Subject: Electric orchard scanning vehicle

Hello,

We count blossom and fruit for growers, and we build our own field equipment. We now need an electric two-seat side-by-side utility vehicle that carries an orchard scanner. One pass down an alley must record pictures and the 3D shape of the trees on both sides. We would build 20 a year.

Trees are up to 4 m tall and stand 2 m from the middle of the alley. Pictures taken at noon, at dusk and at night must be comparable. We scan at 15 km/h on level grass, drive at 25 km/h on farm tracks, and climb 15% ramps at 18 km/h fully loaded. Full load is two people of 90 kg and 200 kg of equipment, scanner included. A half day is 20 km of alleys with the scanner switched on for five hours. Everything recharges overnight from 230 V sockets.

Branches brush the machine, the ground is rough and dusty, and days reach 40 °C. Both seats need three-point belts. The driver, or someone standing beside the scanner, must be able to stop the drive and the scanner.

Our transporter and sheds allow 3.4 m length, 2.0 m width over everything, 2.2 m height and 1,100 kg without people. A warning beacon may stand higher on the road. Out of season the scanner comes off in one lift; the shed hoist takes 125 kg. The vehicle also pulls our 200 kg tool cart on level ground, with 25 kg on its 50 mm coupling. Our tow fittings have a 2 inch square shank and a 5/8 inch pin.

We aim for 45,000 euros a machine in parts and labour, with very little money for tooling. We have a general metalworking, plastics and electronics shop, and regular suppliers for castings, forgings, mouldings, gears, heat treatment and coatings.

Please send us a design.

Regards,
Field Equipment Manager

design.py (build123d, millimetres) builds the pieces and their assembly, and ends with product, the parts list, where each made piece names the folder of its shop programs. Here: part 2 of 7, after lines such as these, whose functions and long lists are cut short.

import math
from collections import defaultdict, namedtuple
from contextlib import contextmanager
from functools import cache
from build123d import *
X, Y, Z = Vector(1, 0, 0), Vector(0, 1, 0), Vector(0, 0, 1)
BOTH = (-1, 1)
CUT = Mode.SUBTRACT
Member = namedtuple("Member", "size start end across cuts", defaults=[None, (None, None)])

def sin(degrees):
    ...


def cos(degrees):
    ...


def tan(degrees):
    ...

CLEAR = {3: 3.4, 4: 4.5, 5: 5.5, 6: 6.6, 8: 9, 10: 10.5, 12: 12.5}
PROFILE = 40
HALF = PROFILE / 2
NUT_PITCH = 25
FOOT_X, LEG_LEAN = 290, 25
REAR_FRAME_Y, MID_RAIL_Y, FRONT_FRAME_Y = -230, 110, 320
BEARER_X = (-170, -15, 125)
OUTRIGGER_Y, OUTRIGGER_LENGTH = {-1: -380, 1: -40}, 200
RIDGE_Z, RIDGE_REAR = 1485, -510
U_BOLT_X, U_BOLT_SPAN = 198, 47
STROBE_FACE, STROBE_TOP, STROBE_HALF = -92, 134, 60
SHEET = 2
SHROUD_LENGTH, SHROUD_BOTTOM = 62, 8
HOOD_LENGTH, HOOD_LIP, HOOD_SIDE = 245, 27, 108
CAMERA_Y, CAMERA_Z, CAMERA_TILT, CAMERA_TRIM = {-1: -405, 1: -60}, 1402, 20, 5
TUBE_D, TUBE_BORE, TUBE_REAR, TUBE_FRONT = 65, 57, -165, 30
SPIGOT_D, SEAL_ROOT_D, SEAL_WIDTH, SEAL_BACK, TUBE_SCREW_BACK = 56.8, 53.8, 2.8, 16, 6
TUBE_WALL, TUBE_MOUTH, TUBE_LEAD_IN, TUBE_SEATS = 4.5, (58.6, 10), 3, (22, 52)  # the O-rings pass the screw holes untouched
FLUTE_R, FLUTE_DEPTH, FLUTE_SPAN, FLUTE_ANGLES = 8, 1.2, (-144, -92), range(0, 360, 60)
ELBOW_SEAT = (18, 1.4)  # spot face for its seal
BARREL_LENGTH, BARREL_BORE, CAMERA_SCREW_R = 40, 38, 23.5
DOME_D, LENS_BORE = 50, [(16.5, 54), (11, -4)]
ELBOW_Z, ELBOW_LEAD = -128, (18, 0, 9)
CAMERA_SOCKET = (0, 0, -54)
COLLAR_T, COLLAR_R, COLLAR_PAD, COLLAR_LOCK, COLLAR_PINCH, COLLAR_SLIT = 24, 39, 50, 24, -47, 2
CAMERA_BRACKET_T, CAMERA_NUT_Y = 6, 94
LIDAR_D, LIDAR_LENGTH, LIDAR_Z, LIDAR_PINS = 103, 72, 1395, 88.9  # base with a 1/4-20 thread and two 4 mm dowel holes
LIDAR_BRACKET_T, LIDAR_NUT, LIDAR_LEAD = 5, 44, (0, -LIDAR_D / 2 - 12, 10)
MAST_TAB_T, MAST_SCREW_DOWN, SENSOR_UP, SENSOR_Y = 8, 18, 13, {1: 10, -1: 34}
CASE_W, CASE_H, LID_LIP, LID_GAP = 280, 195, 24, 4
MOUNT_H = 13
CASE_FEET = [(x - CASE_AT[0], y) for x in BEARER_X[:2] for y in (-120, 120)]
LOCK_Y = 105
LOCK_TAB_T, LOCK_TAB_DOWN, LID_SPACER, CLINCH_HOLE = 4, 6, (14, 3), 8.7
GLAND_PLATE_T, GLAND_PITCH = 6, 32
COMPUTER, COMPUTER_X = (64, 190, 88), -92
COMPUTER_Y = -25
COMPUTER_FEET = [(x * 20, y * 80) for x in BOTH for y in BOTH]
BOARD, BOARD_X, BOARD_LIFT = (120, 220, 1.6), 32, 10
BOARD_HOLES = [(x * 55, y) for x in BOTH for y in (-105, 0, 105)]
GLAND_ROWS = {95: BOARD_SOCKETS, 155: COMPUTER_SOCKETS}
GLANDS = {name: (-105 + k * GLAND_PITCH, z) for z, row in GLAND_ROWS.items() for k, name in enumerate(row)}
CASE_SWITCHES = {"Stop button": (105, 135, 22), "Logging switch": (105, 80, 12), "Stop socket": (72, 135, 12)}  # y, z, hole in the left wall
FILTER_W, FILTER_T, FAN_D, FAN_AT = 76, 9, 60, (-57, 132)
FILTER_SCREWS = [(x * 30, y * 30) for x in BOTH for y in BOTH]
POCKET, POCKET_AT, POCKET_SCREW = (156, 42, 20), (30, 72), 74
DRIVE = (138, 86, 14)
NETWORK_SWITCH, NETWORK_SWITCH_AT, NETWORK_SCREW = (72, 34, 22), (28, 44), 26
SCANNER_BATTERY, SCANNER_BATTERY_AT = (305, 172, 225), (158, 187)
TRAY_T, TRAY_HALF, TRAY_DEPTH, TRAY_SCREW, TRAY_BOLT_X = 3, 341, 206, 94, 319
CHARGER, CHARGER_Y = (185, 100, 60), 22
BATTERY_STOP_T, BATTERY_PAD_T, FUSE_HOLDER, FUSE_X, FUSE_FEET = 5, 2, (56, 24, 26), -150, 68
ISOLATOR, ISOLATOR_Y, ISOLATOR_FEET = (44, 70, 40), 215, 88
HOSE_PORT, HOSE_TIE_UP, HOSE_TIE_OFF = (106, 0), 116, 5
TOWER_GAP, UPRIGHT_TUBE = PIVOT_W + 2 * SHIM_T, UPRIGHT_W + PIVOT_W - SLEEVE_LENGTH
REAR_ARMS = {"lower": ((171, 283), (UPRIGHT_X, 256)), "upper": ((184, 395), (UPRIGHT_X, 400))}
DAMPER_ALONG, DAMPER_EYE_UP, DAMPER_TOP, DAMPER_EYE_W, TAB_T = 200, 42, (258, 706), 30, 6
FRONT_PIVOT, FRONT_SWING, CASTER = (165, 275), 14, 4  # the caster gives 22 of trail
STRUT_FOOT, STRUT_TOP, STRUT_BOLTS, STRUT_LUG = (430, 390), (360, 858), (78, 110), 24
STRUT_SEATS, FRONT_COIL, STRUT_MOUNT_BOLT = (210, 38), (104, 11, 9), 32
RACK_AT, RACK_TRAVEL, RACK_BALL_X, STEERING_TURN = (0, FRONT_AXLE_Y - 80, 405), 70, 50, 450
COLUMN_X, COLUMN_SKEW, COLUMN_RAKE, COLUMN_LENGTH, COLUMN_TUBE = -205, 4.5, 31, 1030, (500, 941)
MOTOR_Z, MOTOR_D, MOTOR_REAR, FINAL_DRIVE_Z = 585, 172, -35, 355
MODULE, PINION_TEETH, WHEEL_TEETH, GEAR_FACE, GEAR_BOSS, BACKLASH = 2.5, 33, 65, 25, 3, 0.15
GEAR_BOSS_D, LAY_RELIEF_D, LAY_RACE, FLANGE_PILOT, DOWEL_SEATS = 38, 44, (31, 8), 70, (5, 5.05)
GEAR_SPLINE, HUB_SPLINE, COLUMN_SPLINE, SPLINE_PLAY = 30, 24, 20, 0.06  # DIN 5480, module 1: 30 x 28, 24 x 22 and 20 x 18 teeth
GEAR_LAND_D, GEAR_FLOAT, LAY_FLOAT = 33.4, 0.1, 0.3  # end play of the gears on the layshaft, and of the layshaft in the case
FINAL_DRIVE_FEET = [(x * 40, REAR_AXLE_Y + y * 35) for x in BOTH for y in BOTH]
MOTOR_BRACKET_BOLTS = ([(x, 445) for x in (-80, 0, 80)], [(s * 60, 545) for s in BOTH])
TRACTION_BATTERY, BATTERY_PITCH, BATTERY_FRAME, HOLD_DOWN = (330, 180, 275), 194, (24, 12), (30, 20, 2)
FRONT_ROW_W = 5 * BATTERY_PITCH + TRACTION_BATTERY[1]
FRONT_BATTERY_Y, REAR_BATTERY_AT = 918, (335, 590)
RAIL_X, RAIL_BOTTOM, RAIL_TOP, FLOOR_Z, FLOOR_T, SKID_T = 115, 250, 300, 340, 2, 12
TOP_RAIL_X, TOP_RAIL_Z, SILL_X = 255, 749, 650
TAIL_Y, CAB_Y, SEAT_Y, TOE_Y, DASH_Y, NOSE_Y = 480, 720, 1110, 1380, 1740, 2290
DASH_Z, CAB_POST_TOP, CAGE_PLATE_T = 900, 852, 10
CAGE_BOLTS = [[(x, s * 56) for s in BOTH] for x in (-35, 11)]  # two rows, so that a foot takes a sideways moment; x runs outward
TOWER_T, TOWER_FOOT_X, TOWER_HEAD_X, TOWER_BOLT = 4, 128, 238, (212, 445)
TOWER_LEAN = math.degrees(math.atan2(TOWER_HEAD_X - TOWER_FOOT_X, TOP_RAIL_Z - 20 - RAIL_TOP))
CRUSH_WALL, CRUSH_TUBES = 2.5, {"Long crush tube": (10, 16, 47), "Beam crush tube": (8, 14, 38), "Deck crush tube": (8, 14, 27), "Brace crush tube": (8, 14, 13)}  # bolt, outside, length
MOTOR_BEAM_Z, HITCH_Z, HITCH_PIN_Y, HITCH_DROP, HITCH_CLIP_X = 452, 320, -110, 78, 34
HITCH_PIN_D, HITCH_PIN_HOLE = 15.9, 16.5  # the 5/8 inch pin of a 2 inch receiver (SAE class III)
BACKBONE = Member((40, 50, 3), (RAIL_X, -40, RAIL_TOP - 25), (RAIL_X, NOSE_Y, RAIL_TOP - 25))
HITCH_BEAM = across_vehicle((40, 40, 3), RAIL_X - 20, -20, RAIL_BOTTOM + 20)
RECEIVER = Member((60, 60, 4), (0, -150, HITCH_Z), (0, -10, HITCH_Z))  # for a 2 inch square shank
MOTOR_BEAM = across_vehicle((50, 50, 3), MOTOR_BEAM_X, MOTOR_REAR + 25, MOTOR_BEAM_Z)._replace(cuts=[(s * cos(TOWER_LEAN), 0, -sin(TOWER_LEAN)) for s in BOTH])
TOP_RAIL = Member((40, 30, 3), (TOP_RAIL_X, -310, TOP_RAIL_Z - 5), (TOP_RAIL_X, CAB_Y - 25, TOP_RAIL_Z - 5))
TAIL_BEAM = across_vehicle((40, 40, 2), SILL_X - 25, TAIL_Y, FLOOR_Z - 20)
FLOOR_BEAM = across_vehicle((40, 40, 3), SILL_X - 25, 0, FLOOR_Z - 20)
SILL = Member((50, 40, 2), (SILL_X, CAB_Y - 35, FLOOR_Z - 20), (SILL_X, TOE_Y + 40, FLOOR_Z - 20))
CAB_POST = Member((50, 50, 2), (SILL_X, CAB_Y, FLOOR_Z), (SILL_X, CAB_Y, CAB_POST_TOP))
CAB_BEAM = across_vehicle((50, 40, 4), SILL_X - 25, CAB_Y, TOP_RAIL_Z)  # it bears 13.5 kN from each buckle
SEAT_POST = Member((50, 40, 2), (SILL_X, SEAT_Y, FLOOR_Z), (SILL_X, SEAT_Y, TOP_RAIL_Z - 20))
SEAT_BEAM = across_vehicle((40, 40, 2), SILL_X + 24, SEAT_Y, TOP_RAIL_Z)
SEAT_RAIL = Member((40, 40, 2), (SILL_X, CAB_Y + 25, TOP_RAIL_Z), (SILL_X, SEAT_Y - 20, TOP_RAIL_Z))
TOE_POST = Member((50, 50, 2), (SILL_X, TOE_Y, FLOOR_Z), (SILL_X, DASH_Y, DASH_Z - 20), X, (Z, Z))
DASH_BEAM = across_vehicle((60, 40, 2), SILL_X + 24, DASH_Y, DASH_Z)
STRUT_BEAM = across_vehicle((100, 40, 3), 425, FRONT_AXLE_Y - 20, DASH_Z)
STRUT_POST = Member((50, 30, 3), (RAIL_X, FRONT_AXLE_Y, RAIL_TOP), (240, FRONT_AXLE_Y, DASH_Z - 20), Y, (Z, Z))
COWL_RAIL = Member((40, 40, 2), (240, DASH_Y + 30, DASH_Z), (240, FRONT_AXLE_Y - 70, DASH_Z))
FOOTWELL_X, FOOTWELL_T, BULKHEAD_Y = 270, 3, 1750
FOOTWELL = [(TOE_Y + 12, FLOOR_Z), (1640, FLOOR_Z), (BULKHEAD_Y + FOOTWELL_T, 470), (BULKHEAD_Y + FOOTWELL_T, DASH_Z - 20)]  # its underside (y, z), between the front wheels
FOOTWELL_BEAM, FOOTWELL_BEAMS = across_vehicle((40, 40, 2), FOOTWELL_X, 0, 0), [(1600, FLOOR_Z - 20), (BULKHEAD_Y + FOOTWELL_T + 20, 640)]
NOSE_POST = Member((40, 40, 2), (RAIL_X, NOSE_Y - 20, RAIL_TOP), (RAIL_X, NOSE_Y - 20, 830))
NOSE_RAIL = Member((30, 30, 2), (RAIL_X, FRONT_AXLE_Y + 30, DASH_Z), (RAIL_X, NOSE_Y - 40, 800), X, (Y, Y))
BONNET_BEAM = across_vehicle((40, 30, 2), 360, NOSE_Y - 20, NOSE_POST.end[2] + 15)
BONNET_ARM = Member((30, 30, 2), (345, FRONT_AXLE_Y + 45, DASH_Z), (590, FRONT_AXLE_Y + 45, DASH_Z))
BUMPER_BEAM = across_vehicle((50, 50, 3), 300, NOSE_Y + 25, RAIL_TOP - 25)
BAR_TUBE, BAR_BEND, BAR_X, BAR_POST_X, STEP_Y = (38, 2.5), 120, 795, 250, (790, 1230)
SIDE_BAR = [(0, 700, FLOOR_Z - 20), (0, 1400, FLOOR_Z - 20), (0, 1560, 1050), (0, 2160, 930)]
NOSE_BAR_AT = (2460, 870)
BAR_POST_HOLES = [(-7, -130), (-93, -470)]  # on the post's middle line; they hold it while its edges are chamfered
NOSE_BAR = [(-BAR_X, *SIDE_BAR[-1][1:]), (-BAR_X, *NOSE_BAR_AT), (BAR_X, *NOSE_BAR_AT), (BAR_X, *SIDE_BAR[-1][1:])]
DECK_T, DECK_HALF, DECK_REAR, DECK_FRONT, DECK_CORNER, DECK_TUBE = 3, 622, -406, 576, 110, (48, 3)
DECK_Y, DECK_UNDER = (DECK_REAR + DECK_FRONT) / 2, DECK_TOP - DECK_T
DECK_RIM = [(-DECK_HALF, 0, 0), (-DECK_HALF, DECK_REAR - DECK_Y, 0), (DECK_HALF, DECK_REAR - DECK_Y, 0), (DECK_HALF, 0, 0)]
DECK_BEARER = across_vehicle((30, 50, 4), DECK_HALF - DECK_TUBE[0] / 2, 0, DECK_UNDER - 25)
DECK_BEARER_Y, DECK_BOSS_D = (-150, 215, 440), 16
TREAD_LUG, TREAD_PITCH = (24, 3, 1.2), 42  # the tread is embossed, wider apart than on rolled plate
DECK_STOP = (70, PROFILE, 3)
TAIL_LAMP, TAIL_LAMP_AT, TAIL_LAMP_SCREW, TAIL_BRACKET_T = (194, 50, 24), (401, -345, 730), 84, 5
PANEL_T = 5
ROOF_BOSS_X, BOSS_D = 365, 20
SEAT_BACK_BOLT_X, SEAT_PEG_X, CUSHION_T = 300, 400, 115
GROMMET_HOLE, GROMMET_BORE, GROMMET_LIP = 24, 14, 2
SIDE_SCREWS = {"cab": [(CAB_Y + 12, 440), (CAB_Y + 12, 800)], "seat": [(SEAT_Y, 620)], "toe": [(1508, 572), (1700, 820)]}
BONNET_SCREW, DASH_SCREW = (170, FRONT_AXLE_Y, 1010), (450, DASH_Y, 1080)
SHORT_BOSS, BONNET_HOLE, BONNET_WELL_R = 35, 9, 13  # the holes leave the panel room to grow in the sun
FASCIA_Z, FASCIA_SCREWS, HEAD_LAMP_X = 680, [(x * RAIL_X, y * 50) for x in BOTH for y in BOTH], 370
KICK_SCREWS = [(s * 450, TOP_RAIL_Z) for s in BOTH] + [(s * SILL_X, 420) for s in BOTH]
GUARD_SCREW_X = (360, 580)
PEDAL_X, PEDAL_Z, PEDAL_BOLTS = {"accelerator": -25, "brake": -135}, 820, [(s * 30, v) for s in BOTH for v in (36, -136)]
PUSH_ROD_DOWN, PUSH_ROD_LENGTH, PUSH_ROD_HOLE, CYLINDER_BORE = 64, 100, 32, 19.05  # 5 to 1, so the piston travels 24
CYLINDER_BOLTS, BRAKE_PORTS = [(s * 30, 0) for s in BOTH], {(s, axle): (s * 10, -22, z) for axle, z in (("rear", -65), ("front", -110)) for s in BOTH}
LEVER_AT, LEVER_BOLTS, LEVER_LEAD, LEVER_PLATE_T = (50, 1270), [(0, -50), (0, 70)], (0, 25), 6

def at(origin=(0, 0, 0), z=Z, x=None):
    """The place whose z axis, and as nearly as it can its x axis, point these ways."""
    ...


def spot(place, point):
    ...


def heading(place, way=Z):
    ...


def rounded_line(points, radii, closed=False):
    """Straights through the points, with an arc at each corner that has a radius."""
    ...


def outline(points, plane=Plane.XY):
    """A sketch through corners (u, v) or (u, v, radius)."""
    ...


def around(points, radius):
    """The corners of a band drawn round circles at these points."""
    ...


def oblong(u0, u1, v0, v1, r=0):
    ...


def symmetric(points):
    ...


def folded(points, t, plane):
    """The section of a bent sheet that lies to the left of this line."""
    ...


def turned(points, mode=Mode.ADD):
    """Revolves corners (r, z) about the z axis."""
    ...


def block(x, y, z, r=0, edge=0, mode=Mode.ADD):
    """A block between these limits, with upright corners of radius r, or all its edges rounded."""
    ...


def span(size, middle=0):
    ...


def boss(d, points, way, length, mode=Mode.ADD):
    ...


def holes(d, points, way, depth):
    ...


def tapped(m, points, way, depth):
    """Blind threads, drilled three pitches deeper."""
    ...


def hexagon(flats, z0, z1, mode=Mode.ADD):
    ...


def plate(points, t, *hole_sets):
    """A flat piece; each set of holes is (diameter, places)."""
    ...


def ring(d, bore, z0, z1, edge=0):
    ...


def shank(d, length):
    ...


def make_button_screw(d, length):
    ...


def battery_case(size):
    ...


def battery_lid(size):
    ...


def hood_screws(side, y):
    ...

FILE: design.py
def make_strobe_shroud():
    low, x0, x1 = SHROUD_BOTTOM, STROBE_FACE, STROBE_FACE + SHROUD_LENGTH
    cheek = [(x0, STROBE_TOP + SHEET), (x0, low + 10, 6), (x0 + 5, low, 3), (x1, low, 3), (x1 + 5, low + 10, 6), (x1 + 5, low + 28, 6), (x1, low + 38, 6), (x1, STROBE_TOP + SHEET)]
    with BuildPart() as shroud:
        extrude(folded([(-STROBE_HALF, low), (-STROBE_HALF, STROBE_TOP), (STROBE_HALF, STROBE_TOP), (STROBE_HALF, low)], SHEET, Plane.YZ.offset(x0)), SHROUD_LENGTH + 5)
        extrude(outline(cheek, Plane.XZ), 2 * STROBE_HALF, both=True, mode=Mode.INTERSECT)
        extrude(outline(oblong(x0 + 7, x1 - 1, low + 13, low + 26, 1.5), Plane.XZ), 2 * STROBE_HALF, both=True, mode=CUT)
        holes(CLEAR[4], hood_screws(-1, 2 * STROBE_HALF), Y, 4 * STROBE_HALF)
    return shroud.part


def hood(closed_side):
    """A roof with a narrow lip, and a deep side that fends off branches."""
    half, top, x0, x1 = STROBE_HALF + SHEET, STROBE_TOP + SHEET, STROBE_FACE, STROBE_FACE + HOOD_LENGTH
    low = {closed_side: top + SHEET - HOOD_SIDE, -closed_side: top + SHEET - HOOD_LIP}
    with BuildPart() as piece:
        extrude(folded([(-half, low[-1]), (-half, top), (half, top), (half, low[1])], SHEET, Plane.YZ.offset(x0)), HOOD_LENGTH)
        for s, r in ((closed_side, 5), (-closed_side, 16)):
            fillet(piece.edges().filter_by(Axis.Y).sort_by_distance((x1, s * half, low[s]))[0], r)
        holes(CLEAR[4], hood_screws(-1, 2 * half), Y, 4 * half)
        holes(CLEAR[5], [(x1 - 14, 0, low[closed_side] + 12)], Y * closed_side, 2 * half)
    return piece.part


def make_left_hood():
    return hood(1)


def make_right_hood():
    return hood(-1)


# ---- Cameras, lidar and mast head
TUBE_SCREW_WAYS = [Vector(cos(a), sin(a), 0) for a in (60, 180, 300)]
SPIGOT_STEP_R = TUBE_MOUTH[0] / 2 - 0.1


def tube_seat(depth):
    """Corners (r, depth) of the bored end of a camera's tube."""
    d, length = TUBE_MOUTH
    return [(d / 2, 0), (d / 2, length), (TUBE_BORE / 2, length + TUBE_LEAD_IN), (TUBE_BORE / 2, depth)]


def make_camera_tube():
    low, high = FLUTE_SPAN
    with BuildPart() as flute:
        boss(2 * FLUTE_R, [(0, 0, low)], Z, high - low)
        with Locations((0, 0, low), (0, 0, high)):
            Sphere(FLUTE_R)
    with BuildPart() as tube:
        turned(oblong(TUBE_D / 2 - TUBE_WALL, TUBE_D / 2, TUBE_REAR, TUBE_FRONT))
        for end, way, depth in zip((TUBE_REAR, TUBE_FRONT), (1, -1), TUBE_SEATS):
            turned([(r, end + way * z) for r, z in [(0, 0), *tube_seat(depth), (0, depth)]], CUT)
        with PolarLocations(TUBE_D / 2 + FLUTE_R - FLUTE_DEPTH, len(FLUTE_ANGLES)):
            add(flute.part, mode=CUT)
        for way in TUBE_SCREW_WAYS:
            holes(CLEAR[3], [(0, 0, TUBE_REAR + TUBE_SCREW_BACK), (0, 0, TUBE_FRONT - TUBE_SCREW_BACK)], way, TUBE_D)
        holes(12, [(0, 0, ELBOW_Z)], Y, TUBE_D)  # M12 x 1
        holes(ELBOW_SEAT[0], [(0, TUBE_D / 2, ELBOW_Z)], -Y, ELBOW_SEAT[1])
    return tube.part


def sealed_spigot(length):
    """Corners (r, z) of a spigot with its O-ring groove, from its tip up to the shoulder at z = 0."""
    r, (low, high), step = SPIGOT_D / 2, span(SEAL_WIDTH, -SEAL_BACK), TUBE_MOUTH[1] - 0.5
    return [(r - 1, -length), (r, 1 - length), (r, low), (SEAL_ROOT_D / 2, low), (SEAL_ROOT_D / 2, high), (r, high), (r, -step), (SPIGOT_STEP_R, -step), (SPIGOT_STEP_R, 0), (TUBE_D / 2, 0)]


def spigot_threads():
    """They are blind, as they lie outside the O-ring."""
    for way in TUBE_SCREW_WAYS:
        tapped(3, [way * SPIGOT_STEP_R - Z * TUBE_SCREW_BACK], -way, 6)


def make_camera_bezel():
    seat = DOME_D / 2 + 0.1
    with BuildPart() as bezel:
        turned([(BARREL_BORE / 2, -BARREL_LENGTH), *sealed_spigot(BARREL_LENGTH), (TUBE_D / 2, 6), (TUBE_D / 2 - 2, 8), (seat, 8), (seat, 3), (BARREL_BORE / 2, 3)])
        spigot_threads()
        tapped(3, [(0, s * CAMERA_SCREW_R, -BARREL_LENGTH) for s in BOTH], Z, 9)
    return bezel.part


def make_camera_cap():
    with BuildPart() as cap:
        turned([(BARREL_BORE / 2, -20), *sealed_spigot(20), (TUBE_D / 2, 8), (22, 22), (8, 22), (8, 8), (BARREL_BORE / 2, 8)])  # M16 x 1.5 for the breather
        spigot_threads()
    return cap.part


def make_camera_seal():
    with BuildPart() as seal:
        Torus(SEAL_ROOT_D / 2 + 1, 1)
    return seal.part


def make_camera_dome():
    r = DOME_D / 2
    with BuildPart() as dome:
        turned([(r, 0), (r, 28, 23), (0, 28), (0, 25.5), (r - 2.5, 25.5, 20.5), (r - 2.5, 0)])
    return dome.part


def make_camera():
    """A lens flange with three boards stacked behind it."""
    with BuildPart() as camera:
        turned([(0, -8), (27.5, -8), (27.5, 0), (12.7, 0), (12.7, -6), (0, -6)])  # C mount, 1 inch x 32
        boss(4, [(x * 13, y * 13, -8) for x in BOTH for y in BOTH], -Z, 33)
        for z in (-17.5, -27.5, -37.5):
            block(span(34), span(34), (z - 1.6, z), r=3)
        block(span(16), span(5), (CAMERA_SOCKET[2] - TUBE_FRONT + BARREL_LENGTH, -39))  # header for network and trigger
        holes(CLEAR[3], [(0, s * CAMERA_SCREW_R, 0) for s in BOTH], -Z, 8)
    return camera.part


def make_lens():
    with BuildPart() as lens:
        turned([(12.7, -4), (12.7, 0), (16, 0), (16, 12), (17.5, 12), (17.5, 24), (16, 24), (16, 40), (18, 44), (18, 54), *LENS_BORE])
    return lens.part


def make_lens_glass():
    """The elements are drawn as one"""
    with BuildPart() as glass:
        turned([(0, 58), (8, 58, 12), *LENS_BORE, (0, -4)])
    return glass.part


def make_camera_breather():
    with BuildPart() as breather:
        turned([(0, -10), (8, -10), (8, 0), (17, 0), (17, 10), (19.5, 11), (19.5, 20), (0, 20)])
        hexagon(30, 20, 52)
        holes(20, [(0, 0, 52)], -Z, 6)
    return breather.part


def make_camera_elbow():
    with BuildPart() as elbow:
        turned([(0, -5), (6, -5), (6, 0), (8, 0), (8, 17, 3), (0, 17)])
        boss(12, [ELBOW_LEAD], -X, ELBOW_LEAD[0])
    return elbow.part


def collar_shape():
    with BuildSketch() as shape:
        Circle(COLLAR_R)
        add(outline(oblong(10, COLLAR_PAD, -14, COLLAR_LOCK + 10)))
        add(outline(oblong(COLLAR_PINCH - 8, 0, -12, 12)))
        fillet([v for v in shape.vertices() if abs(v.Y) > 1], 5.5)
        Circle(TUBE_D / 2, mode=CUT)
    return shape.sketch


def make_camera_collar():
    with BuildPart() as collar:
        extrude(collar_shape(), COLLAR_T / 2, both=True)
        block((COLLAR_PINCH - 8, 0), span(COLLAR_SLIT), span(COLLAR_T), mode=CUT)
        holes(CLEAR[5], [(COLLAR_PINCH, 0, 0)], Y, 12)
        holes(5, [(COLLAR_PINCH, 0, 0)], -Y, 12)
        tapped(6, [(COLLAR_PAD, y, 0) for y in (0, COLLAR_LOCK)], -X, 12)
    return collar.part


def make_camera_bracket():
    """It hangs under the ridge; the collar turns on the upper screw and is locked in the slot."""
    top, t = RIDGE_Z - HALF - CAMERA_Z, CAMERA_BRACKET_T
    with BuildPart() as bracket:
        extrude(folded([(CAMERA_NUT_Y + 24, top), (COLLAR_PAD, top), (COLLAR_PAD, -COLLAR_LOCK - 13)], t, Plane.YZ), 18, both=True)
        holes(CLEAR[6], [(0, y, top) for y in span(NUT_PITCH, CAMERA_NUT_Y)], -Z, t)
        holes(6.3, [(0, COLLAR_PAD, 0)], Y, t)
        slot = oblong(*span(2 * COLLAR_LOCK * sin(CAMERA_TRIM) + 6.3), *span(6.4, -COLLAR_LOCK), 3.1)
        extrude(outline(slot, Plane((0, COLLAR_PAD, 0), x_dir=(cos(CAMERA_TILT), 0, -sin(CAMERA_TILT)), z_dir=-Y)), -t, mode=CUT)
    return bracket.part


def make_lidar_bracket():
    top, t = RIDGE_Z - HALF - LIDAR_Z, LIDAR_BRACKET_T
    with BuildPart() as bracket:
        extrude(folded([(LIDAR_NUT + 24, top), (0, top), (0, 0)], t, Plane.YZ), 18, both=True)
        extrude(outline(around([(0, -36), (37.5, 0), (0, 30), (-37.5, 0)], 14), Plane.XZ), -t)
        holes(CLEAR[6], [(0, y, top) for y in span(NUT_PITCH, LIDAR_NUT)], -Z, t)
        holes(6.8, [(0, 0, 0)], Y, t)
        holes(4, [(x, 0, 0) for x in span(LIDAR_PINS)], Y, t)
    return bracket.part


def make_lidar_housing():
    """Base with the stator and the interface board, central shaft, and top cover."""
    r = LIDAR_D / 2
    with BuildPart() as housing:
        turned([(0, 0), (r, 0, 1), (r, 19), (5, 19), (5, 57), (r, 57), (r, LIDAR_LENGTH, 3), (35, LIDAR_LENGTH), (35, LIDAR_LENGTH - 0.6), (0, LIDAR_LENGTH - 0.6)])
        boss(13, [LIDAR_LEAD], Y, 14)
        holes(6.35, [(0, 0, 0)], Z, 9)
        holes(4.1, [(x, 0, 0) for x in span(LIDAR_PINS)], Z, 6)
    return housing.part


def make_lidar_window():
    return ring(LIDAR_D - 2, LIDAR_D - 7, 19, 57)


def make_lidar_rotor():
    """The magnet ring and the lens frame of the sixteen channels"""
    with BuildPart() as rotor:
        turned(oblong(0, 44, 19.1, 25))
        block(span(62), span(58), (25, 56.9), r=8)
        boss(24, [(s * 14, 29, 41) for s in BOTH], Y, 6)
        Hole(5.04)
    return rotor.part


def make_lidar_screw():
    with BuildPart() as screw:
        add(make_button_screw(6, 6))
        shank(6.35, 12.7)
    return screw.part


def make_mast_head():
    with BuildPart() as head:
        side = [(-HALF - MAST_TAB_T, -MAST_SCREW_DOWN - 13, 2), (-HALF, -MAST_SCREW_DOWN - 13), (-HALF, 0), (47, 0, 2), (47, 26, 8), (-HALF - MAST_TAB_T, 26, 8)]
        extrude(outline(side, Plane.YZ), 15, both=True)
        holes(CLEAR[6], [(0, -HALF, -MAST_SCREW_DOWN)], -Y, MAST_TAB_T)
        holes(16.4, [(-15, y, SENSOR_UP) for y in SENSOR_Y.values()], X, 30)
    return head.part


def make_light_sensor():
    with BuildPart() as sensor:
        turned([(0, -20), (8, -20), (8, 15), (10, 15), (10, 38), (0, 38)])
    return sensor.part


def make_antenna():
    with BuildPart() as antenna:
        shank(8, 14)
        turned([(0, 0), (44, 0), (47, 8, 3), (44, 16, 6), (20, 26, 40), (0, 26)])
    return antenna.part


# ---- Computer case and the scanner's supply
def pan(width, height):
    """A square pan folded from one sheet, with closed corners whose seams are welded. The beads aren't drawn"""
    half, t = width / 2, SHEET
    for plane, reach in ((Plane.XZ, half - t - 0.2), (Plane.YZ, half)):
        extrude(folded([(-half, height), (-half, 0), (half, 0), (half, height)], t, plane), half - 3 * t, both=True)
        for s in BOTH:
            extrude(outline(oblong(s * half, s * (half - t), 3 * t, height), plane), reach, both=True)


def on_rear_wall(middle, offset):
    return [(middle[0] + s * offset, -CASE_W / 2, middle[1]) for s in BOTH]


POCKET_SCREWS = on_rear_wall((POCKET_AT[0], POCKET_AT[1] + POCKET[1] / 2), POCKET_SCREW)
NETWORK_SCREWS = on_rear_wall(NETWORK_SWITCH_AT, NETWORK_SCREW)
# 20 m3/h of filtered air pass the computer and the board and leave through the floor: with 65 W inside, the case is 8 K warmer than the day
VENTS = {"Filter fan": at((-CASE_W / 2, *FAN_AT), -X), "Outlet filter": at((BOARD_X, 0, 0), -Z)}


def make_computer_case():
    with BuildPart() as case:
        pan(CASE_W, CASE_H)
        holes(CLEAR[6], CASE_FEET, Z, SHEET)
        holes(CLEAR[4], [(COMPUTER_X + x, COMPUTER_Y + y) for x, y in COMPUTER_FEET], Z, SHEET)
        holes(4.2, [(BOARD_X + x, y) for x, y in BOARD_HOLES], Z, SHEET)
        holes(CLEAR[3], POCKET_SCREWS + NETWORK_SCREWS, Y, SHEET)
        holes(17, [(CASE_W / 2, y, z) for y, z in GLANDS.values()], -X, SHEET)
        for y, z, d in CASE_SWITCHES.values():
            holes(d + 0.4, [(-CASE_W / 2, y, z)], X, SHEET)
        for vent in VENTS.values():
            holes(FAN_D + 1, [vent.position], -heading(vent), SHEET)
            holes(CLEAR[3], [spot(vent, p) for p in FILTER_SCREWS], -heading(vent), SHEET)
    return case.part


def make_case_lid():
    with BuildPart() as lid:
        pan(CASE_W + 2 * SHEET + 2, LID_LIP)
        holes(CLEAR[6], [(0, s * LOCK_Y) for s in BOTH], Z, SHEET)
    return lid.part


def make_lid_gasket():
    with BuildPart() as gasket:
        block(span(CASE_W + 1.6), span(CASE_W + 1.6), (0, 6), r=3)
        block(span(CASE_W - 24), span(CASE_W - 24), (0, 6), r=3, mode=CUT)
    return gasket.part


def make_lock_tab():
    reach = CASE_W / 2 - SHEET - LOCK_Y
    with BuildPart() as tab:
        extrude(folded([(reach + 12, 0), (0, 0), (0, -32)], LOCK_TAB_T, Plane.YZ), 15, both=True)
        holes(CLINCH_HOLE, [(0, reach, 0)], -Z, LOCK_TAB_T)
    return tab.part


def make_lid_spacer():
    """It stops the lid on the lock tab with the gasket squeezed by a third."""
    d, wall = LID_SPACER
    return ring(d, d - 2 * wall, 0, LID_GAP + LOCK_TAB_DOWN)


def make_lid_lock():
    with BuildPart() as lock:
        block(span(44), span(28), (0, 6), r=13)
        fillet(lock.edges().group_by(Axis.Z)[-1], 3)
        block(span(16), span(2.5), (3, 6), mode=CUT)
        shank(6, 20)
    return lock.part


def make_gland_plate():
    low, high = GLAND_ROWS
    return plate(oblong(-124, 106, low - 18, high + 18, 5), GLAND_PLATE_T, (16, list(GLANDS.values())))


def gland(bore):
    """It is drawn tightened."""
    with BuildPart() as piece:
        turned([(0, -8), (8, -8), (8, 5.5), (10.5, 5.5), (10.5, 19), (7.5, 25), (0, 25)])
        hexagon(19, 0, 3.5)
        Hole(bore / 2)
    return piece.part


def make_cable_gland():
    return gland(7)


def make_narrow_cable_gland():
    return gland(5.4)


def make_twin_cable_gland():
    """Its seal has a hole for each of two cables; they are drawn as one"""
    return gland(6.6)


def make_case_mount():
    with BuildPart() as mount:
        shank(6, 10)
        turned([(0, 0), (12.5, 0), (12.5, MOUNT_H), (3, MOUNT_H), (3, 5), (0, 5)])
    return mount.part


def make_computer():
    w, length, h = COMPUTER
    with BuildPart() as computer:
        block(span(w), span(length), (0, h), r=4)
        with Locations((0, 0, h / 2)), GridLocations(w, 10, 2, 15):
            Box(14, 6, h, mode=CUT)  # cooling fins
        holes(4, COMPUTER_FEET, Z, 10)
    return computer.part


def make_trigger_board():
    return plate(oblong(*span(BOARD[0]), *span(BOARD[1])), BOARD[2], (3.2, BOARD_HOLES))


def make_standoff():
    return ring(4.2, 3, 0, BOARD_LIFT)


def make_stop_button():
    with BuildPart() as button:
        turned([(0, -32), (10, -32), (10, -12), (11, -12), (11, 0), (14, 0), (14, 5), (9, 5), (9, 11), (16, 11), (16, 20, 5), (0, 20)])
    return button.part


def make_logging_switch():
    with BuildPart() as switch:
        turned([(0, -24), (5.4, -24), (5.4, -10), (6, -10), (6, 0), (8.5, 0), (8.5, 3), (2, 5), (2.8, 20, 2), (0, 20)])
    return switch.part


def make_stop_socket():
    with BuildPart() as socket:
        turned(oblong(0, 6, -12, 14))
        hexagon(16, 0, 4)
    return socket.part


def make_outlet_filter():
    with BuildPart() as grille:
        block(span(FILTER_W), span(FILTER_W), (0, FILTER_T), r=5)
        holes(FAN_D - 4, [(0, 0, 0)], Z, FILTER_T - 2)  # for the filter mat, which isn't drawn
        with GridLocations(0, 7, 1, 7):
            Box(FAN_D - 12, 4, 2 * FILTER_T, mode=CUT)
        holes(3, FILTER_SCREWS, Z, 7)
    return grille.part


def make_filter_fan():
    """The impeller is drawn as one with its frame"""
    with BuildPart() as fan:
        add(make_outlet_filter())
        turned(oblong(FAN_D / 2 - 2, FAN_D / 2, -25, 0))
        turned(oblong(0, 13, -24, -4))
        with Locations((0, 0, -14)), PolarLocations(20, 7):
            Box(16.5, 1.2, 18, rotation=(40, 0, 0))
    return fan.part


def panel_nut(d):
    with BuildPart() as nut:
        hexagon(d + 5, 0, 4)
        Hole(d / 2)
    return nut.part


def make_large_panel_nut():
    return panel_nut(22)


def make_sensor_nut():
    return panel_nut(16)


def make_small_panel_nut():
    return panel_nut(12)


def make_drive_pocket():
    """Its back, z = 0, lies on the case; the strap runs through the groove there."""
    w, h, depth = POCKET
    with BuildPart() as pocket:
        block(span(w), (0, h), (0, depth), r=4)
        block(span(DRIVE[0] + 0.6), (3, h), (3.2, 3.8 + DRIVE[2]), mode=CUT)
        block(span(24), (0, h), (0, 1.6), mode=CUT)
        holes(2.3, [(s * POCKET_SCREW, h / 2) for s in BOTH], Z, 12)
    return pocket.part


def make_data_drive():
    (w, h, t), head = DRIVE, make_button_screw(3, 4)
    with BuildPart() as drive:
        block(span(w), (0, h), (0, t), r=10)
        screws = [(s * x, y, t - 1.8) for s in BOTH for x, y in ((62, h - 8), (62, 46), (22, h - 5), (16, 43))]
        holes(6.5, screws, Z, 1.8)
        with Locations(*screws):
            add(head)
    return drive.part


def make_drive_strap():
    loop = [(0, 1.6), (DRIVE[1] + 3, 1.6), (DRIVE[1] + 3, 3.5 + DRIVE[2]), (POCKET[1], POCKET[2]), (0, POCKET[2])]
    with BuildPart() as strap:
        extrude(outline(around(loop, 1.4), Plane.YZ), 10, both=True)
        extrude(outline(loop, Plane.YZ), 10, both=True, mode=CUT)
    return strap.part


def make_network_switch():
    w, h, t = NETWORK_SWITCH
    with BuildPart() as box:
        block(span(w), span(h), (0, t), r=4)
        fillet(box.edges().group_by(Axis.Z)[-1], 2)
        for s in BOTH:
            block(span(13, s * 21), span(11, -4), (t - 10, t), mode=CUT)  # spare ports
        holes(3, [(s * NETWORK_SCREW, 0) for s in BOTH], Z, 8)
    return box.part


TRAY_SCREWS = [(x * FOOT_X, y * TRAY_SCREW) for x in BOTH for y in BOTH]


def make_battery_tray():
    with BuildPart() as tray:
        extrude(folded([(-TRAY_HALF, 22), (-TRAY_HALF, 0), (TRAY_HALF, 0), (TRAY_HALF, 22)], TRAY_T, Plane.XZ), TRAY_DEPTH / 2, both=True)
        holes(CLEAR[6], TRAY_SCREWS, Z, TRAY_T)
        holes(CLINCH_HOLE, [(s * TRAY_BOLT_X, 0) for s in BOTH], Z, TRAY_T)
    return tray.part


def make_clinch_nut():
    with BuildPart() as nut:
        turned([(3, -0.9), (CLINCH_HOLE / 2, -0.9), (CLINCH_HOLE / 2, 0), (5.5, 0), (5.5, 4), (3, 4)])
    return nut.part


def make_battery_stop():
    return plate(oblong(*span(2 * FOOT_X + 24), *span(TRAY_DEPTH - 2 * TRAY_SCREW), 3), BATTERY_STOP_T, (CLEAR[6], [(s * FOOT_X, 0) for s in BOTH]))


def make_battery_bar():
    with BuildPart() as bar:
        extrude(folded([(-20, 18), (-20, 0), (20, 0), (20, 18)], TRAY_T, Plane.YZ), TRAY_BOLT_X + 11, both=True)
        holes(CLEAR[6], [(s * TRAY_BOLT_X, 0) for s in BOTH], Z, TRAY_T)
        holes(3, [(x, 0) for x in span(FUSE_FEET, FUSE_X)], Z, TRAY_T)
    return bar.part


def make_battery_pad():
    return plate(oblong(*span(2 * FOOT_X), *span(24), 3), BATTERY_PAD_T, (8, [(x, 0) for x in span(FUSE_FEET, FUSE_X)]))


def make_battery_fuse():
    length, w, h = FUSE_HOLDER
    with BuildPart() as holder:
        block(span(length), span(w), (0, h), r=3)
        block(span(FUSE_FEET + 10), span(12), (0, 5), r=3)
        holes(CLEAR[3], [(x, 0) for x in span(FUSE_FEET)], Z, 5)
    return holder.part


def make_scanner_battery():
    return battery_case(SCANNER_BATTERY)


def make_scanner_battery_lid():
    return battery_lid(SCANNER_BATTERY)


def make_charger():
    length, width, h = CHARGER
    feet = span(FOOT_X - BEARER_X[2])
    with BuildPart() as charger:
        block(span(length), span(width), (0, h), r=8)
        fillet(charger.edges().group_by(Axis.Z)[-1], 6)
        with Locations((0, 0, h)), GridLocations(10, width, 14, 2):
            Box(4, 24, 12, mode=CUT)  # cooling ribs
        for x in feet:
            block(span(22, x), span(22), (6, h), mode=CUT)
        holes(CLEAR[6], [(x, 0) for x in feet], Z, 6)
        block((length / 2 - 17, length / 2), span(24, -28), span(17, 26), mode=CUT)  # IEC 60320 C18 inlet
    return charger.part


def make_isolator():
    w, length, h = ISOLATOR
    with BuildPart() as isolator:
        block(span(w), span(length), (0, h), r=5)
        block(span(30), span(ISOLATOR_FEET + 18), (0, 5), r=5)
        boss(30, [(0, 0, h)], Z, 4)
        block(span(8), span(38), (h + 4, h + 16), r=3)
        holes(CLEAR[6], [(0, y) for y in span(ISOLATOR_FEET)], Z, 5)
    return isolator.part


# ---- Sawn and bent stock
def seat_of(member):
    start, end = Vector(member.start), Vector(member.end)
    return at((start + end) / 2, end - start, member.across)


def point_on(member, z):
    start, end = Vector(member.start), Vector(member.end)
    return start + (end - start) * ((z - start.Z) / (end.Z - start.Z))


def stock_section(size):
    with BuildSketch() as section:
        if len(size) == 3:
            w, h, wall = size
            RectangleRounded(w, h, 1.5 * wall)
            RectangleRounded(w - 2 * wall, h - 2 * wall, wall / 2, mode=CUT)
        else:
            Circle(size[0] / 2)
            if len(size) == 2:
                Circle(size[0] / 2 - size[1], mode=CUT)
    return section.sketch


def sawn(member, *hole_sets):
    """The member along z about its middle. Sets of holes (d, places, way, depth) are given where the member sits."""
    back, half = seat_of(member).inverse(), (Vector(member.end) - Vector(member.start)).length / 2
    with BuildPart() as piece:
        extrude(stock_section(member.size), half + 60 * any(c is not None for c in member.cuts), both=True)
        for end, cut in zip(BOTH, member.cuts):
            if cut is not None:
                normal = heading(back, cut)
                split(bisect_by=Plane((0, 0, end * half), z_dir=normal * -end * math.copysign(1, normal.Z)))
        for d, places, way, depth in hole_sets:
            holes(d, [spot(back, p) for p in places], heading(back, way), depth)
    return piece.part


def bent_tube(size, points, radius):
    with BuildPart() as tube:
        section = at(points[0], Vector(points[1]) - Vector(points[0])) * stock_section(size)
        sweep(section, rounded_line(points, [0, *[radius] * (len(points) - 2), 0]))
    return tube.part


def side_screws(post):
    return 4, [(SILL_X - 25, y, z) for y, z in SIDE_SCREWS[post]], X, 50


# ---- Chassis
def sleeved(piece, places, way):
    """The holes for bolts through a box section: the crush tube passes the near wall and stands on the far one."""
    m, d, length = CRUSH_TUBES[piece]
    return (CLEAR[m], places, way, length + 5), (d + 0.5, places, way, length / 2)


def crush_tube(piece):
    _, d, length = CRUSH_TUBES[piece]
    return ring(d, d - 2 * CRUSH_WALL, -length, 0)


def make_long_crush_tube():
    return crush_tube("Long crush tube")


def make_beam_crush_tube():
    return crush_tube("Beam crush tube")


def make_deck_crush_tube():
    return crush_tube("Deck crush tube")


def make_brace_crush_tube():
    return crush_tube("Brace crush tube")


def make_backbone_rail():
    return sawn(BACKBONE, *sleeved("Long crush tube", [(RAIL_X, RACK_AT[1], RAIL_BOTTOM)], Z))


def make_hitch_beam():
    return sawn(HITCH_BEAM)


def make_hitch_receiver():
    return sawn(RECEIVER, (HITCH_PIN_HOLE, [(-30, HITCH_PIN_Y, HITCH_Z)], X, 60))


def make_skid_plate():
    return plate(oblong(*span(2 * RAIL_X + 16), -30, 185, 10), SKID_T, (CLEAR[10], FINAL_DRIVE_FEET))


TOWER_HOLES = [TOWER_BOLT, *[inner for inner, _ in REAR_ARMS.values()]]


def make_tower_cheek():
    """Drawn where it stands, in x and z. The arms pivot between two cheeks, and the damper's bolt is passed through the large hole."""
    top, rail = TOP_RAIL_Z - 20, RAIL_X + 20
    corners = [(rail, RAIL_BOTTOM + 8), (192, RAIL_BOTTOM + 8, 15), (240, 450, 60), (TOP_RAIL_X + 24, top), (TOWER_HEAD_X, top), (TOWER_FOOT_X, RAIL_TOP), (rail, RAIL_TOP)]
    return plate(corners, TOWER_T, (CLEAR[10], TOWER_HOLES), (20, [DAMPER_TOP]))


def make_tower_web():
    with BuildPart() as web:
        block(span(TOWER_GAP), (2, (TOP_RAIL_Z - 22 - RAIL_TOP) / cos(TOWER_LEAN)), (0, TOWER_T))
        for v in span(16, HOSE_TIE_UP):
            block(span(10), span(5, v), (0, TOWER_T), r=1.5, mode=CUT)  # for the brake hose's tie
    return web.part


def make_motor_beam():
    return sawn(MOTOR_BEAM, *sleeved("Long crush tube", [(x, MOTOR_REAR, z) for x, z in MOTOR_BRACKET_BOLTS[0]], Y))


def make_top_rail():
    return sawn(TOP_RAIL, *sleeved("Deck crush tube", [(TOP_RAIL_X, y, TOP_RAIL_Z - 20) for y in DECK_BEARER_Y], Z))


def make_damper_hanger():
    """It is welded under the top rail, across both of its walls."""
    (x, z), top = DAMPER_TOP, TOP_RAIL_Z - 20
    left, right = span(TOP_RAIL.size[0] - 4, TOP_RAIL_X - x)
    return plate([(left, top - z), (left, -16, 14), (right, -16, 14), (right, top - z)], TAB_T, (CLEAR[10], [(0, 0)]))


def make_tail_beam():
    return sawn(TAIL_BEAM, (4, [(s * x, TAIL_Y, FLOOR_Z - 20) for s in BOTH for x in GUARD_SCREW_X], -Y, 20))


def make_floor_beam():
    return sawn(FLOOR_BEAM)


def make_sill():
    return sawn(SILL)

def make_cab_post():
    return sawn(CAB_POST, side_screws("cab"))


def make_cab_beam():
    return sawn(CAB_BEAM)


def make_seat_post():
    return sawn(SEAT_POST, side_screws("seat"), (4, [(SILL_X, SEAT_Y, KICK_SCREWS[-1][1])], Y, 20))


def make_seat_beam():
    return sawn(SEAT_BEAM, (4, [(x, SEAT_Y, z) for x, z in KICK_SCREWS[:2]], Y, 20), (GROMMET_HOLE, [(s * SEAT_PEG_X, SEAT_Y, TOP_RAIL_Z) for s in BOTH], Z, 20))


def make_seat_rail():
    return sawn(SEAT_RAIL)


def make_toe_post():
    return sawn(TOE_POST, side_screws("toe"))


def make_dash_beam():
    return sawn(DASH_BEAM)


def make_strut_beam():
    return sawn(STRUT_BEAM, *sleeved("Beam crush tube", [(s * x, STRUT_HEAD.Y, DASH_Z + 20) for s in BOTH for x in span(2 * STRUT_MOUNT_BOLT, STRUT_TOP[0])], -Z))


def make_strut_post():
    return sawn(STRUT_POST)


def make_cowl_rail():
    return sawn(COWL_RAIL)


def make_nose_post():
    return sawn(NOSE_POST, (4, [(x, NOSE_Y, FASCIA_Z + v) for x, v in FASCIA_SCREWS if x > 0], -Y, 10))


def make_nose_rail():
    return sawn(NOSE_RAIL)


def make_bonnet_beam():
    return sawn(BONNET_BEAM)


def make_bonnet_arm():
    return sawn(BONNET_ARM)


def make_bumper_beam():
    return sawn(BUMPER_BEAM)


def make_wishbone_tab():
    root = RAIL_X + 20 - FRONT_PIVOT[0]
    return plate([(root, -20), (16, -16, 14), (16, 16, 14), (root, 20)], TAB_T, (CLEAR[10], [(0, 0)]))


def make_cage_plate():
    return plate(oblong(-48, 24, *span(144), 8), CAGE_PLATE_T, (11, [(0, 0), *sum(CAGE_BOLTS, [])]))


BATTERY_ROWS = {"rear": (REAR_BATTERY_AT[0] + (TRACTION_BATTERY[0] + BATTERY_FRAME[0]) / 2, REAR_BATTERY_AT[1]), "front": ((FRONT_ROW_W + BATTERY_FRAME[0]) / 2, FRONT_BATTERY_Y)}
ROD_PLACES = {row: [s * u for s in BOTH for u in [x, *[BATTERY_PITCH] * (row == "front")]] for row, (x, _) in BATTERY_ROWS.items()}  # each battery has a bolt beside it
BATTERY_RODS = [(x, BATTERY_ROWS[row][1]) for row, places in ROD_PLACES.items() for x in places]


def make_floor_pan():
    return plate(oblong(*span(2 * SILL_X - 64), TAIL_Y - 12, TOE_Y + 12, 10), FLOOR_T, (CLEAR[8], BATTERY_RODS), *lever_holes())


def battery_frame(width, depth, count, rods=()):
    """It is welded on the floor pan, with a pocket for each battery's foot, and the hold-down bolts pull on it."""
    (rim, t), row = BATTERY_FRAME, width + (count - 1) * BATTERY_PITCH
    pocket = plate(oblong(*span(width - 2), *span(depth - 2), 8), t)
    with BuildPart() as frame:
        block(span(row + 2 * rim), span(depth + rim), (0, t), r=12)
        with GridLocations(BATTERY_PITCH, 0, count, 1):
            add(pocket, mode=CUT)
        holes(CLEAR[8], [(x, 0) for x in {*span(row + rim), *rods}], Z, t)
    return frame.part


def make_front_battery_frame():
    return battery_frame(TRACTION_BATTERY[1], TRACTION_BATTERY[0], 6, ROD_PLACES["front"])


def make_rear_battery_frame():
    return battery_frame(*TRACTION_BATTERY[:2], 1)


TOE_BOARD = at(Vector(0, TOE_Y, FLOOR_Z) + heading(seat_of(TOE_POST), Y) * (-25 - FLOOR_T), -heading(seat_of(TOE_POST), Y))  # z into the cab, y up the slope
COLUMN_FOOT = Pos(COLUMN_X, *RACK_AT[1:]) * Rot(0, -COLUMN_SKEW, 0)
COLUMN = COLUMN_FOOT * Rot(COLUMN_RAKE, 0, 0) * Pos(0, 21, 0)
COLUMN_STAY_END = Plane.XY.offset(DASH_Z).intersect(Axis(COLUMN.position, heading(COLUMN)))
COLUMN_STAY = Member((30, 30, 3), (COLUMN_STAY_END.X, DASH_Y - 30, DASH_Z), COLUMN_STAY_END + Y * 16, heading(COLUMN, X), (Y, heading(COLUMN, Y)))


def make_toe_board():
    return plate(oblong(FOOTWELL_X + FLOOR_T, SILL_X + 8, -10, 615, 4), FLOOR_T)


def pedal_frame(name):
    """On the bulkhead behind the pedal's hinge: y up, z into the cab."""
    return at((PEDAL_X[name], BULKHEAD_Y, PEDAL_Z), -Y)


MASTER_CYLINDER = pedal_frame("brake") * Pos(0, -PUSH_ROD_DOWN, -FOOTWELL_T)


def make_footwell():
    crossing = Plane(pedal_frame("brake")).intersect(Axis(COLUMN.position, heading(COLUMN)))
    bolts = [spot(pedal_frame(name), p) for name in PEDAL_X for p in PEDAL_BOLTS] + [spot(MASTER_CYLINDER, (*p, FOOTWELL_T)) for p in CYLINDER_BOLTS]
    with BuildPart() as well:
        extrude(folded(FOOTWELL, FOOTWELL_T, Plane.YZ), FOOTWELL_X, both=True)
        extrude(outline(oblong(*span(48, crossing.X), *span(96, crossing.Z), 20), Plane.XZ.offset(-BULKHEAD_Y)), -FOOTWELL_T, mode=CUT)
        holes(CLEAR[8], bolts, Y, FOOTWELL_T)
        holes(PUSH_ROD_HOLE, [spot(pedal_frame(name), (0, -PUSH_ROD_DOWN)) for name in PEDAL_X], Y, FOOTWELL_T)
    return well.part


def make_footwell_cheek():
    """Its heel stands on the floor pan, and the step ahead of it stops on the pan's edge"""
    floor, slope = FLOOR_Z + FLOOR_T, Axis(TOE_BOARD.position, heading(TOE_BOARD, Y))
    rear_edge = [(Plane.XY.offset(z).intersect(slope).Y, z) for z in (FOOTWELL[-1][1], floor)]
    return plate([*rear_edge, (FOOTWELL[0][0], floor), *FOOTWELL], FLOOR_T)


def make_footwell_beam():
    return sawn(FOOTWELL_BEAM)


def lever_holes():
    x, y = LEVER_AT
    return [(d, [(x + u, y + v) for u, v in places]) for d, places in ((CLEAR[8], LEVER_BOLTS), (30, [LEVER_LEAD]))]


def make_lever_plate():
    """It spans two floor beams under the parking lever."""
    return plate(oblong(*span(70, LEVER_AT[0]), SEAT_Y + 20, TOE_Y - 20), LEVER_PLATE_T, *lever_holes())


def make_side_bar():
    return bent_tube(BAR_TUBE, SIDE_BAR, BAR_BEND)


def make_tube_plug():
    r, bore = BAR_TUBE[0] / 2, BAR_TUBE[0] / 2 - BAR_TUBE[1] + 0.1
    with BuildPart() as plug:
        turned([(0, 0), (bore - 3, 0), (bore - 3, -16), (bore - 1, -16), (bore, -14), (bore, 0), (r, 0), (r, 6, 5), (0, 6)])
    return plug.part


def make_nose_bar():
    return bent_tube(BAR_TUBE, NOSE_BAR, BAR_BEND)


def make_step_bracket():
    return plate(oblong(SILL_X + 25 - BAR_X, -5, -16, 16), 6, (BAR_TUBE[0], [(0, 0)]))


def make_nose_bar_post():
    y, z = NOSE_Y + 25 - NOSE_BAR_AT[0], RAIL_TOP - NOSE_BAR_AT[1]
    return plate([(y - 20, z), (y + 20, z), (10, -330, 80), (16, 0), (-16, 0), (-45, -320, 80)], 6, (BAR_TUBE[0], [(0, 0)]), (CLEAR[6], BAR_POST_HOLES))


def screw_boss(length, d=BOSS_D, m=6):
    with BuildPart() as piece:
        turned(oblong(0, d / 2, -length, 0))
        tapped(m, [(0, 0, 0)], -Z, 15)
    return piece.part


def make_bonnet_boss():
    return screw_boss(BONNET_SCREW[2] - PANEL_T - DASH_Z - 20)


def make_short_bonnet_boss():
    return screw_boss(SHORT_BOSS)


def make_dash_boss():
    return screw_boss(DASH_SCREW[2] - PANEL_T - DASH_Z - 20)


# ---- Deck
def make_deck_rim():
    return bent_tube(DECK_TUBE, DECK_RIM, DECK_CORNER)


DECK_BOLTS = [(s * U_BOLT_X, v) for s in BOTH for y in (REAR_FRAME_Y, FRONT_FRAME_Y) for v in span(U_BOLT_SPAN, y)]


def tread_lugs():
    """Each lug's place and angle. The plate stays flat where the scanner stands on it."""
    side, clear = FOOT_X + HALF, TREAD_LUG[0] / 2 + 4
    flats = [(-side, side, REAR_FRAME_Y - 30, FRONT_FRAME_Y + 30), (-side, PROFILE - side, DECK_REAR, 0), (side, side + DECK_STOP[0], *span(PROFILE, REAR_FRAME_Y))]
    flats += [(*sorted((s * side, s * (side + OUTRIGGER_LENGTH))), *span(PROFILE, y)) for s, y in OUTRIGGER_Y.items()]
    lugs = [((i + 0.5) * TREAD_PITCH, DECK_Y + (j + 0.5) * TREAD_PITCH, 45 + 90 * ((i + j) % 2)) for i in range(-14, 14) for j in range(-11, 11) if i not in (-14, 13) or j not in (-11, 10)]
    return [(x, y, a) for x, y, a in lugs if not any(x0 - clear < x < x1 + clear and y0 - clear < y < y1 + clear for x0, x1, y0, y1 in flats)]


def make_deck_plate():
    length, w, h = TREAD_LUG
    with BuildPart() as lug:
        extrude(outline(oblong(*span(length + 2 * h), *span(w + 2 * h))), h, taper=45)
    with BuildPart() as deck:
        add(plate(oblong(-DECK_HALF, DECK_HALF, DECK_REAR, DECK_FRONT, DECK_CORNER), DECK_T, (7, DECK_BOLTS)))
        for z, mode in ((DECK_T, Mode.ADD), (0, CUT)):
            with Locations(*[Pos(x, y, z) * Rot(0, 0, a) for x, y, a in tread_lugs()]):
                add(lug.part, mode=mode)
    return deck.part


def make_deck_stop():
    """The scanner's right rail is pushed against it."""
    length, w, t = DECK_STOP
    return plate(oblong(0, length, *span(w), 2), t)


def make_deck_bearer():
    return sawn(DECK_BEARER, (DECK_BOSS_D + 0.3, [(s * TOP_RAIL_X, 0, DECK_UNDER - 50) for s in BOTH], Z, 10))


def make_deck_boss():
    """It stands in the bearer, and is welded flush with its underside."""
    _, height, wall = DECK_BEARER.size
    return screw_boss(height - wall, DECK_BOSS_D, 8)


def make_tail_lamp_bracket():
    w, h, _ = TAIL_LAMP
    top = DECK_UNDER - TAIL_LAMP_AT[2]
    return plate(symmetric([(w / 2 - 1, 1 - h / 2, 5), (w / 2 - 1, top)]), TAIL_BRACKET_T, (4, [(s * TAIL_LAMP_SCREW, 0) for s in BOTH]), (14, [(0, 0)]))


def make_tail_lamp():
    w, h, t = TAIL_LAMP
    with BuildPart() as lamp:
        block(span(w), span(h), (0, t), r=5)
        fillet(lamp.edges().group_by(Axis.Z)[-1], 3)
        extrude(outline(symmetric([(62, t - 1), (48, t + 4, 12)]), Plane.XZ), h / 2 - 4, both=True)  # lens over the diodes
        holes(7, [(x, y, t + 4) for x in range(-30, 31, 20) for y in (-13, 0, 13)], -Z, 0.8)
        holes(CLEAR[4], [(s * TAIL_LAMP_SCREW, 0) for s in BOTH], Z, t)
        boss(12, [(0, 0, 0)], -Z, 8)
    return lamp.part


def make_ball_mount():
    with BuildPart() as mount:
        extrude(at((0, 50, 0), -Y) * stock_section((50.8, 50.8, 5)), 150)
        extrude(folded([(-112, -14), (-112, -HITCH_DROP), (-195, -HITCH_DROP)], 12, Plane.YZ), 27, both=True)
        holes(HITCH_PIN_HOLE, [(-30, 0, 0)], X, 60)
        holes(21, [(0, -165, -HITCH_DROP)], -Z, 12)
    return mount.part


def make_hitch_pin():
    with BuildPart() as pin:
        add(bent_tube((HITCH_PIN_D,), [(HITCH_CLIP_X + 10, 0, 0), (-48, 0, 0), (-48, 0, 55)], 17))
        holes(3.2, [(HITCH_CLIP_X, 0, -HITCH_PIN_D)], Z, 2 * HITCH_PIN_D)
    return pin.part


def make_hitch_clip():
    return bent_tube((3,), [(0, 0, -24), (0, 0, 38), (0, -16, 38), (0, -16, 22), (0, -4, 12), (0, -11, 0), (0, -4, -12), (0, -10, -22)], 5)


def make_tow_ball():
    with BuildPart() as ball:
        shank(20, 40)
        turned([(0, 0), (26, 0), (26, 8), (14, 14, 4), (14, 40), (0, 40)])
        with Locations((0, 0, 52)):
            Sphere(25)
    return ball.part


# ---- Drive train
def gear_outline(teeth, module, thickness, diameters, pressure):
    """Involute teeth, one of them on the x axis, so thick on the pitch circle and between these root and tip diameters."""
    pitch, (root, tip) = module * teeth / 2, [d / 2 for d in diameters]

    def point(r, side, tooth):
        roll = math.acos(min(pitch * cos(pressure) / r, 1))
        half = thickness / 2 / pitch + tan(pressure) - math.radians(pressure) - math.tan(roll) + roll
        angle = 2 * math.pi * tooth / teeth + side * half
        return r * math.cos(angle), r * math.sin(angle)

    edges = []
    for k in range(teeth):
        edges += [Edge.make_three_point_arc(*[point(r, side, k) for r in (root, (root + tip) / 2, tip)]) for side in BOTH]
        edges += [Edge.make_line(point(tip, -1, k), point(tip, 1, k)), Edge.make_line(point(root, 1, k), point(root, -1, k + 1))]
    return Face(Wire(edges))


# DIN 5480 at module 1: two teeth fewer than the size, 30 degree flanks, a profile shift of 0.45, and diameters so far under the size
SPLINE_ANGLE, SPLINE_SHIFT, SPLINE_TIP, SPLINE_ROOT, SPLINE_BORE = 30, 0.45, 0.2, 2.2, 2
SPLINE_HOB = (25, 0.4)  # flank angle and shift of the layshaft, and of the broach for its two gears, as the shop has no 30 degree hob


def spline_tooth(angle=SPLINE_ANGLE, shift=SPLINE_SHIFT):
    return math.pi / 2 + 2 * shift * tan(angle)


@cache
def splined_bore(size, hobbed=False):
    angle, shift = SPLINE_HOB if hobbed else (SPLINE_ANGLE, SPLINE_SHIFT)
    return gear_outline(size - 2, 1, spline_tooth(angle, shift) + SPLINE_PLAY, (size - SPLINE_BORE, size), angle)


def splined_hole(size, z0, z1, hobbed=False):
    extrude(Pos(0, 0, z0) * splined_bore(size, hobbed), z1 - z0, dir=Z, mode=CUT)


def spline(size, z0, z1, hobbed=False):
    angle, shift = SPLINE_HOB if hobbed else (SPLINE_ANGLE, SPLINE_SHIFT)
    root = size - 4.5 + 2 * shift if hobbed else size - SPLINE_ROOT
    extrude(Pos(0, 0, z0) * gear_outline(size - 2, 1, spline_tooth(angle, shift), (root, size - SPLINE_TIP), angle), z1 - z0, dir=Z)


def gear(teeth, on_layshaft=False):
    """Its bore has the flanks of the shaft that it sits on. Its boss tapers to a land that meets only a bearing's inner ring."""
    with BuildPart() as wheel:
        extrude(gear_outline(teeth, MODULE, math.pi * MODULE / 2 - BACKLASH, (MODULE * (teeth - 2.5), MODULE * (teeth + 2)), 20), GEAR_FACE, dir=Z)
        turned([(0, 0), (GEAR_BOSS_D / 2, 0), (GEAR_LAND_D / 2, -GEAR_BOSS), (0, -GEAR_BOSS)])
        splined_hole(GEAR_SPLINE, -GEAR_BOSS, GEAR_FACE, on_layshaft)
    return wheel.part
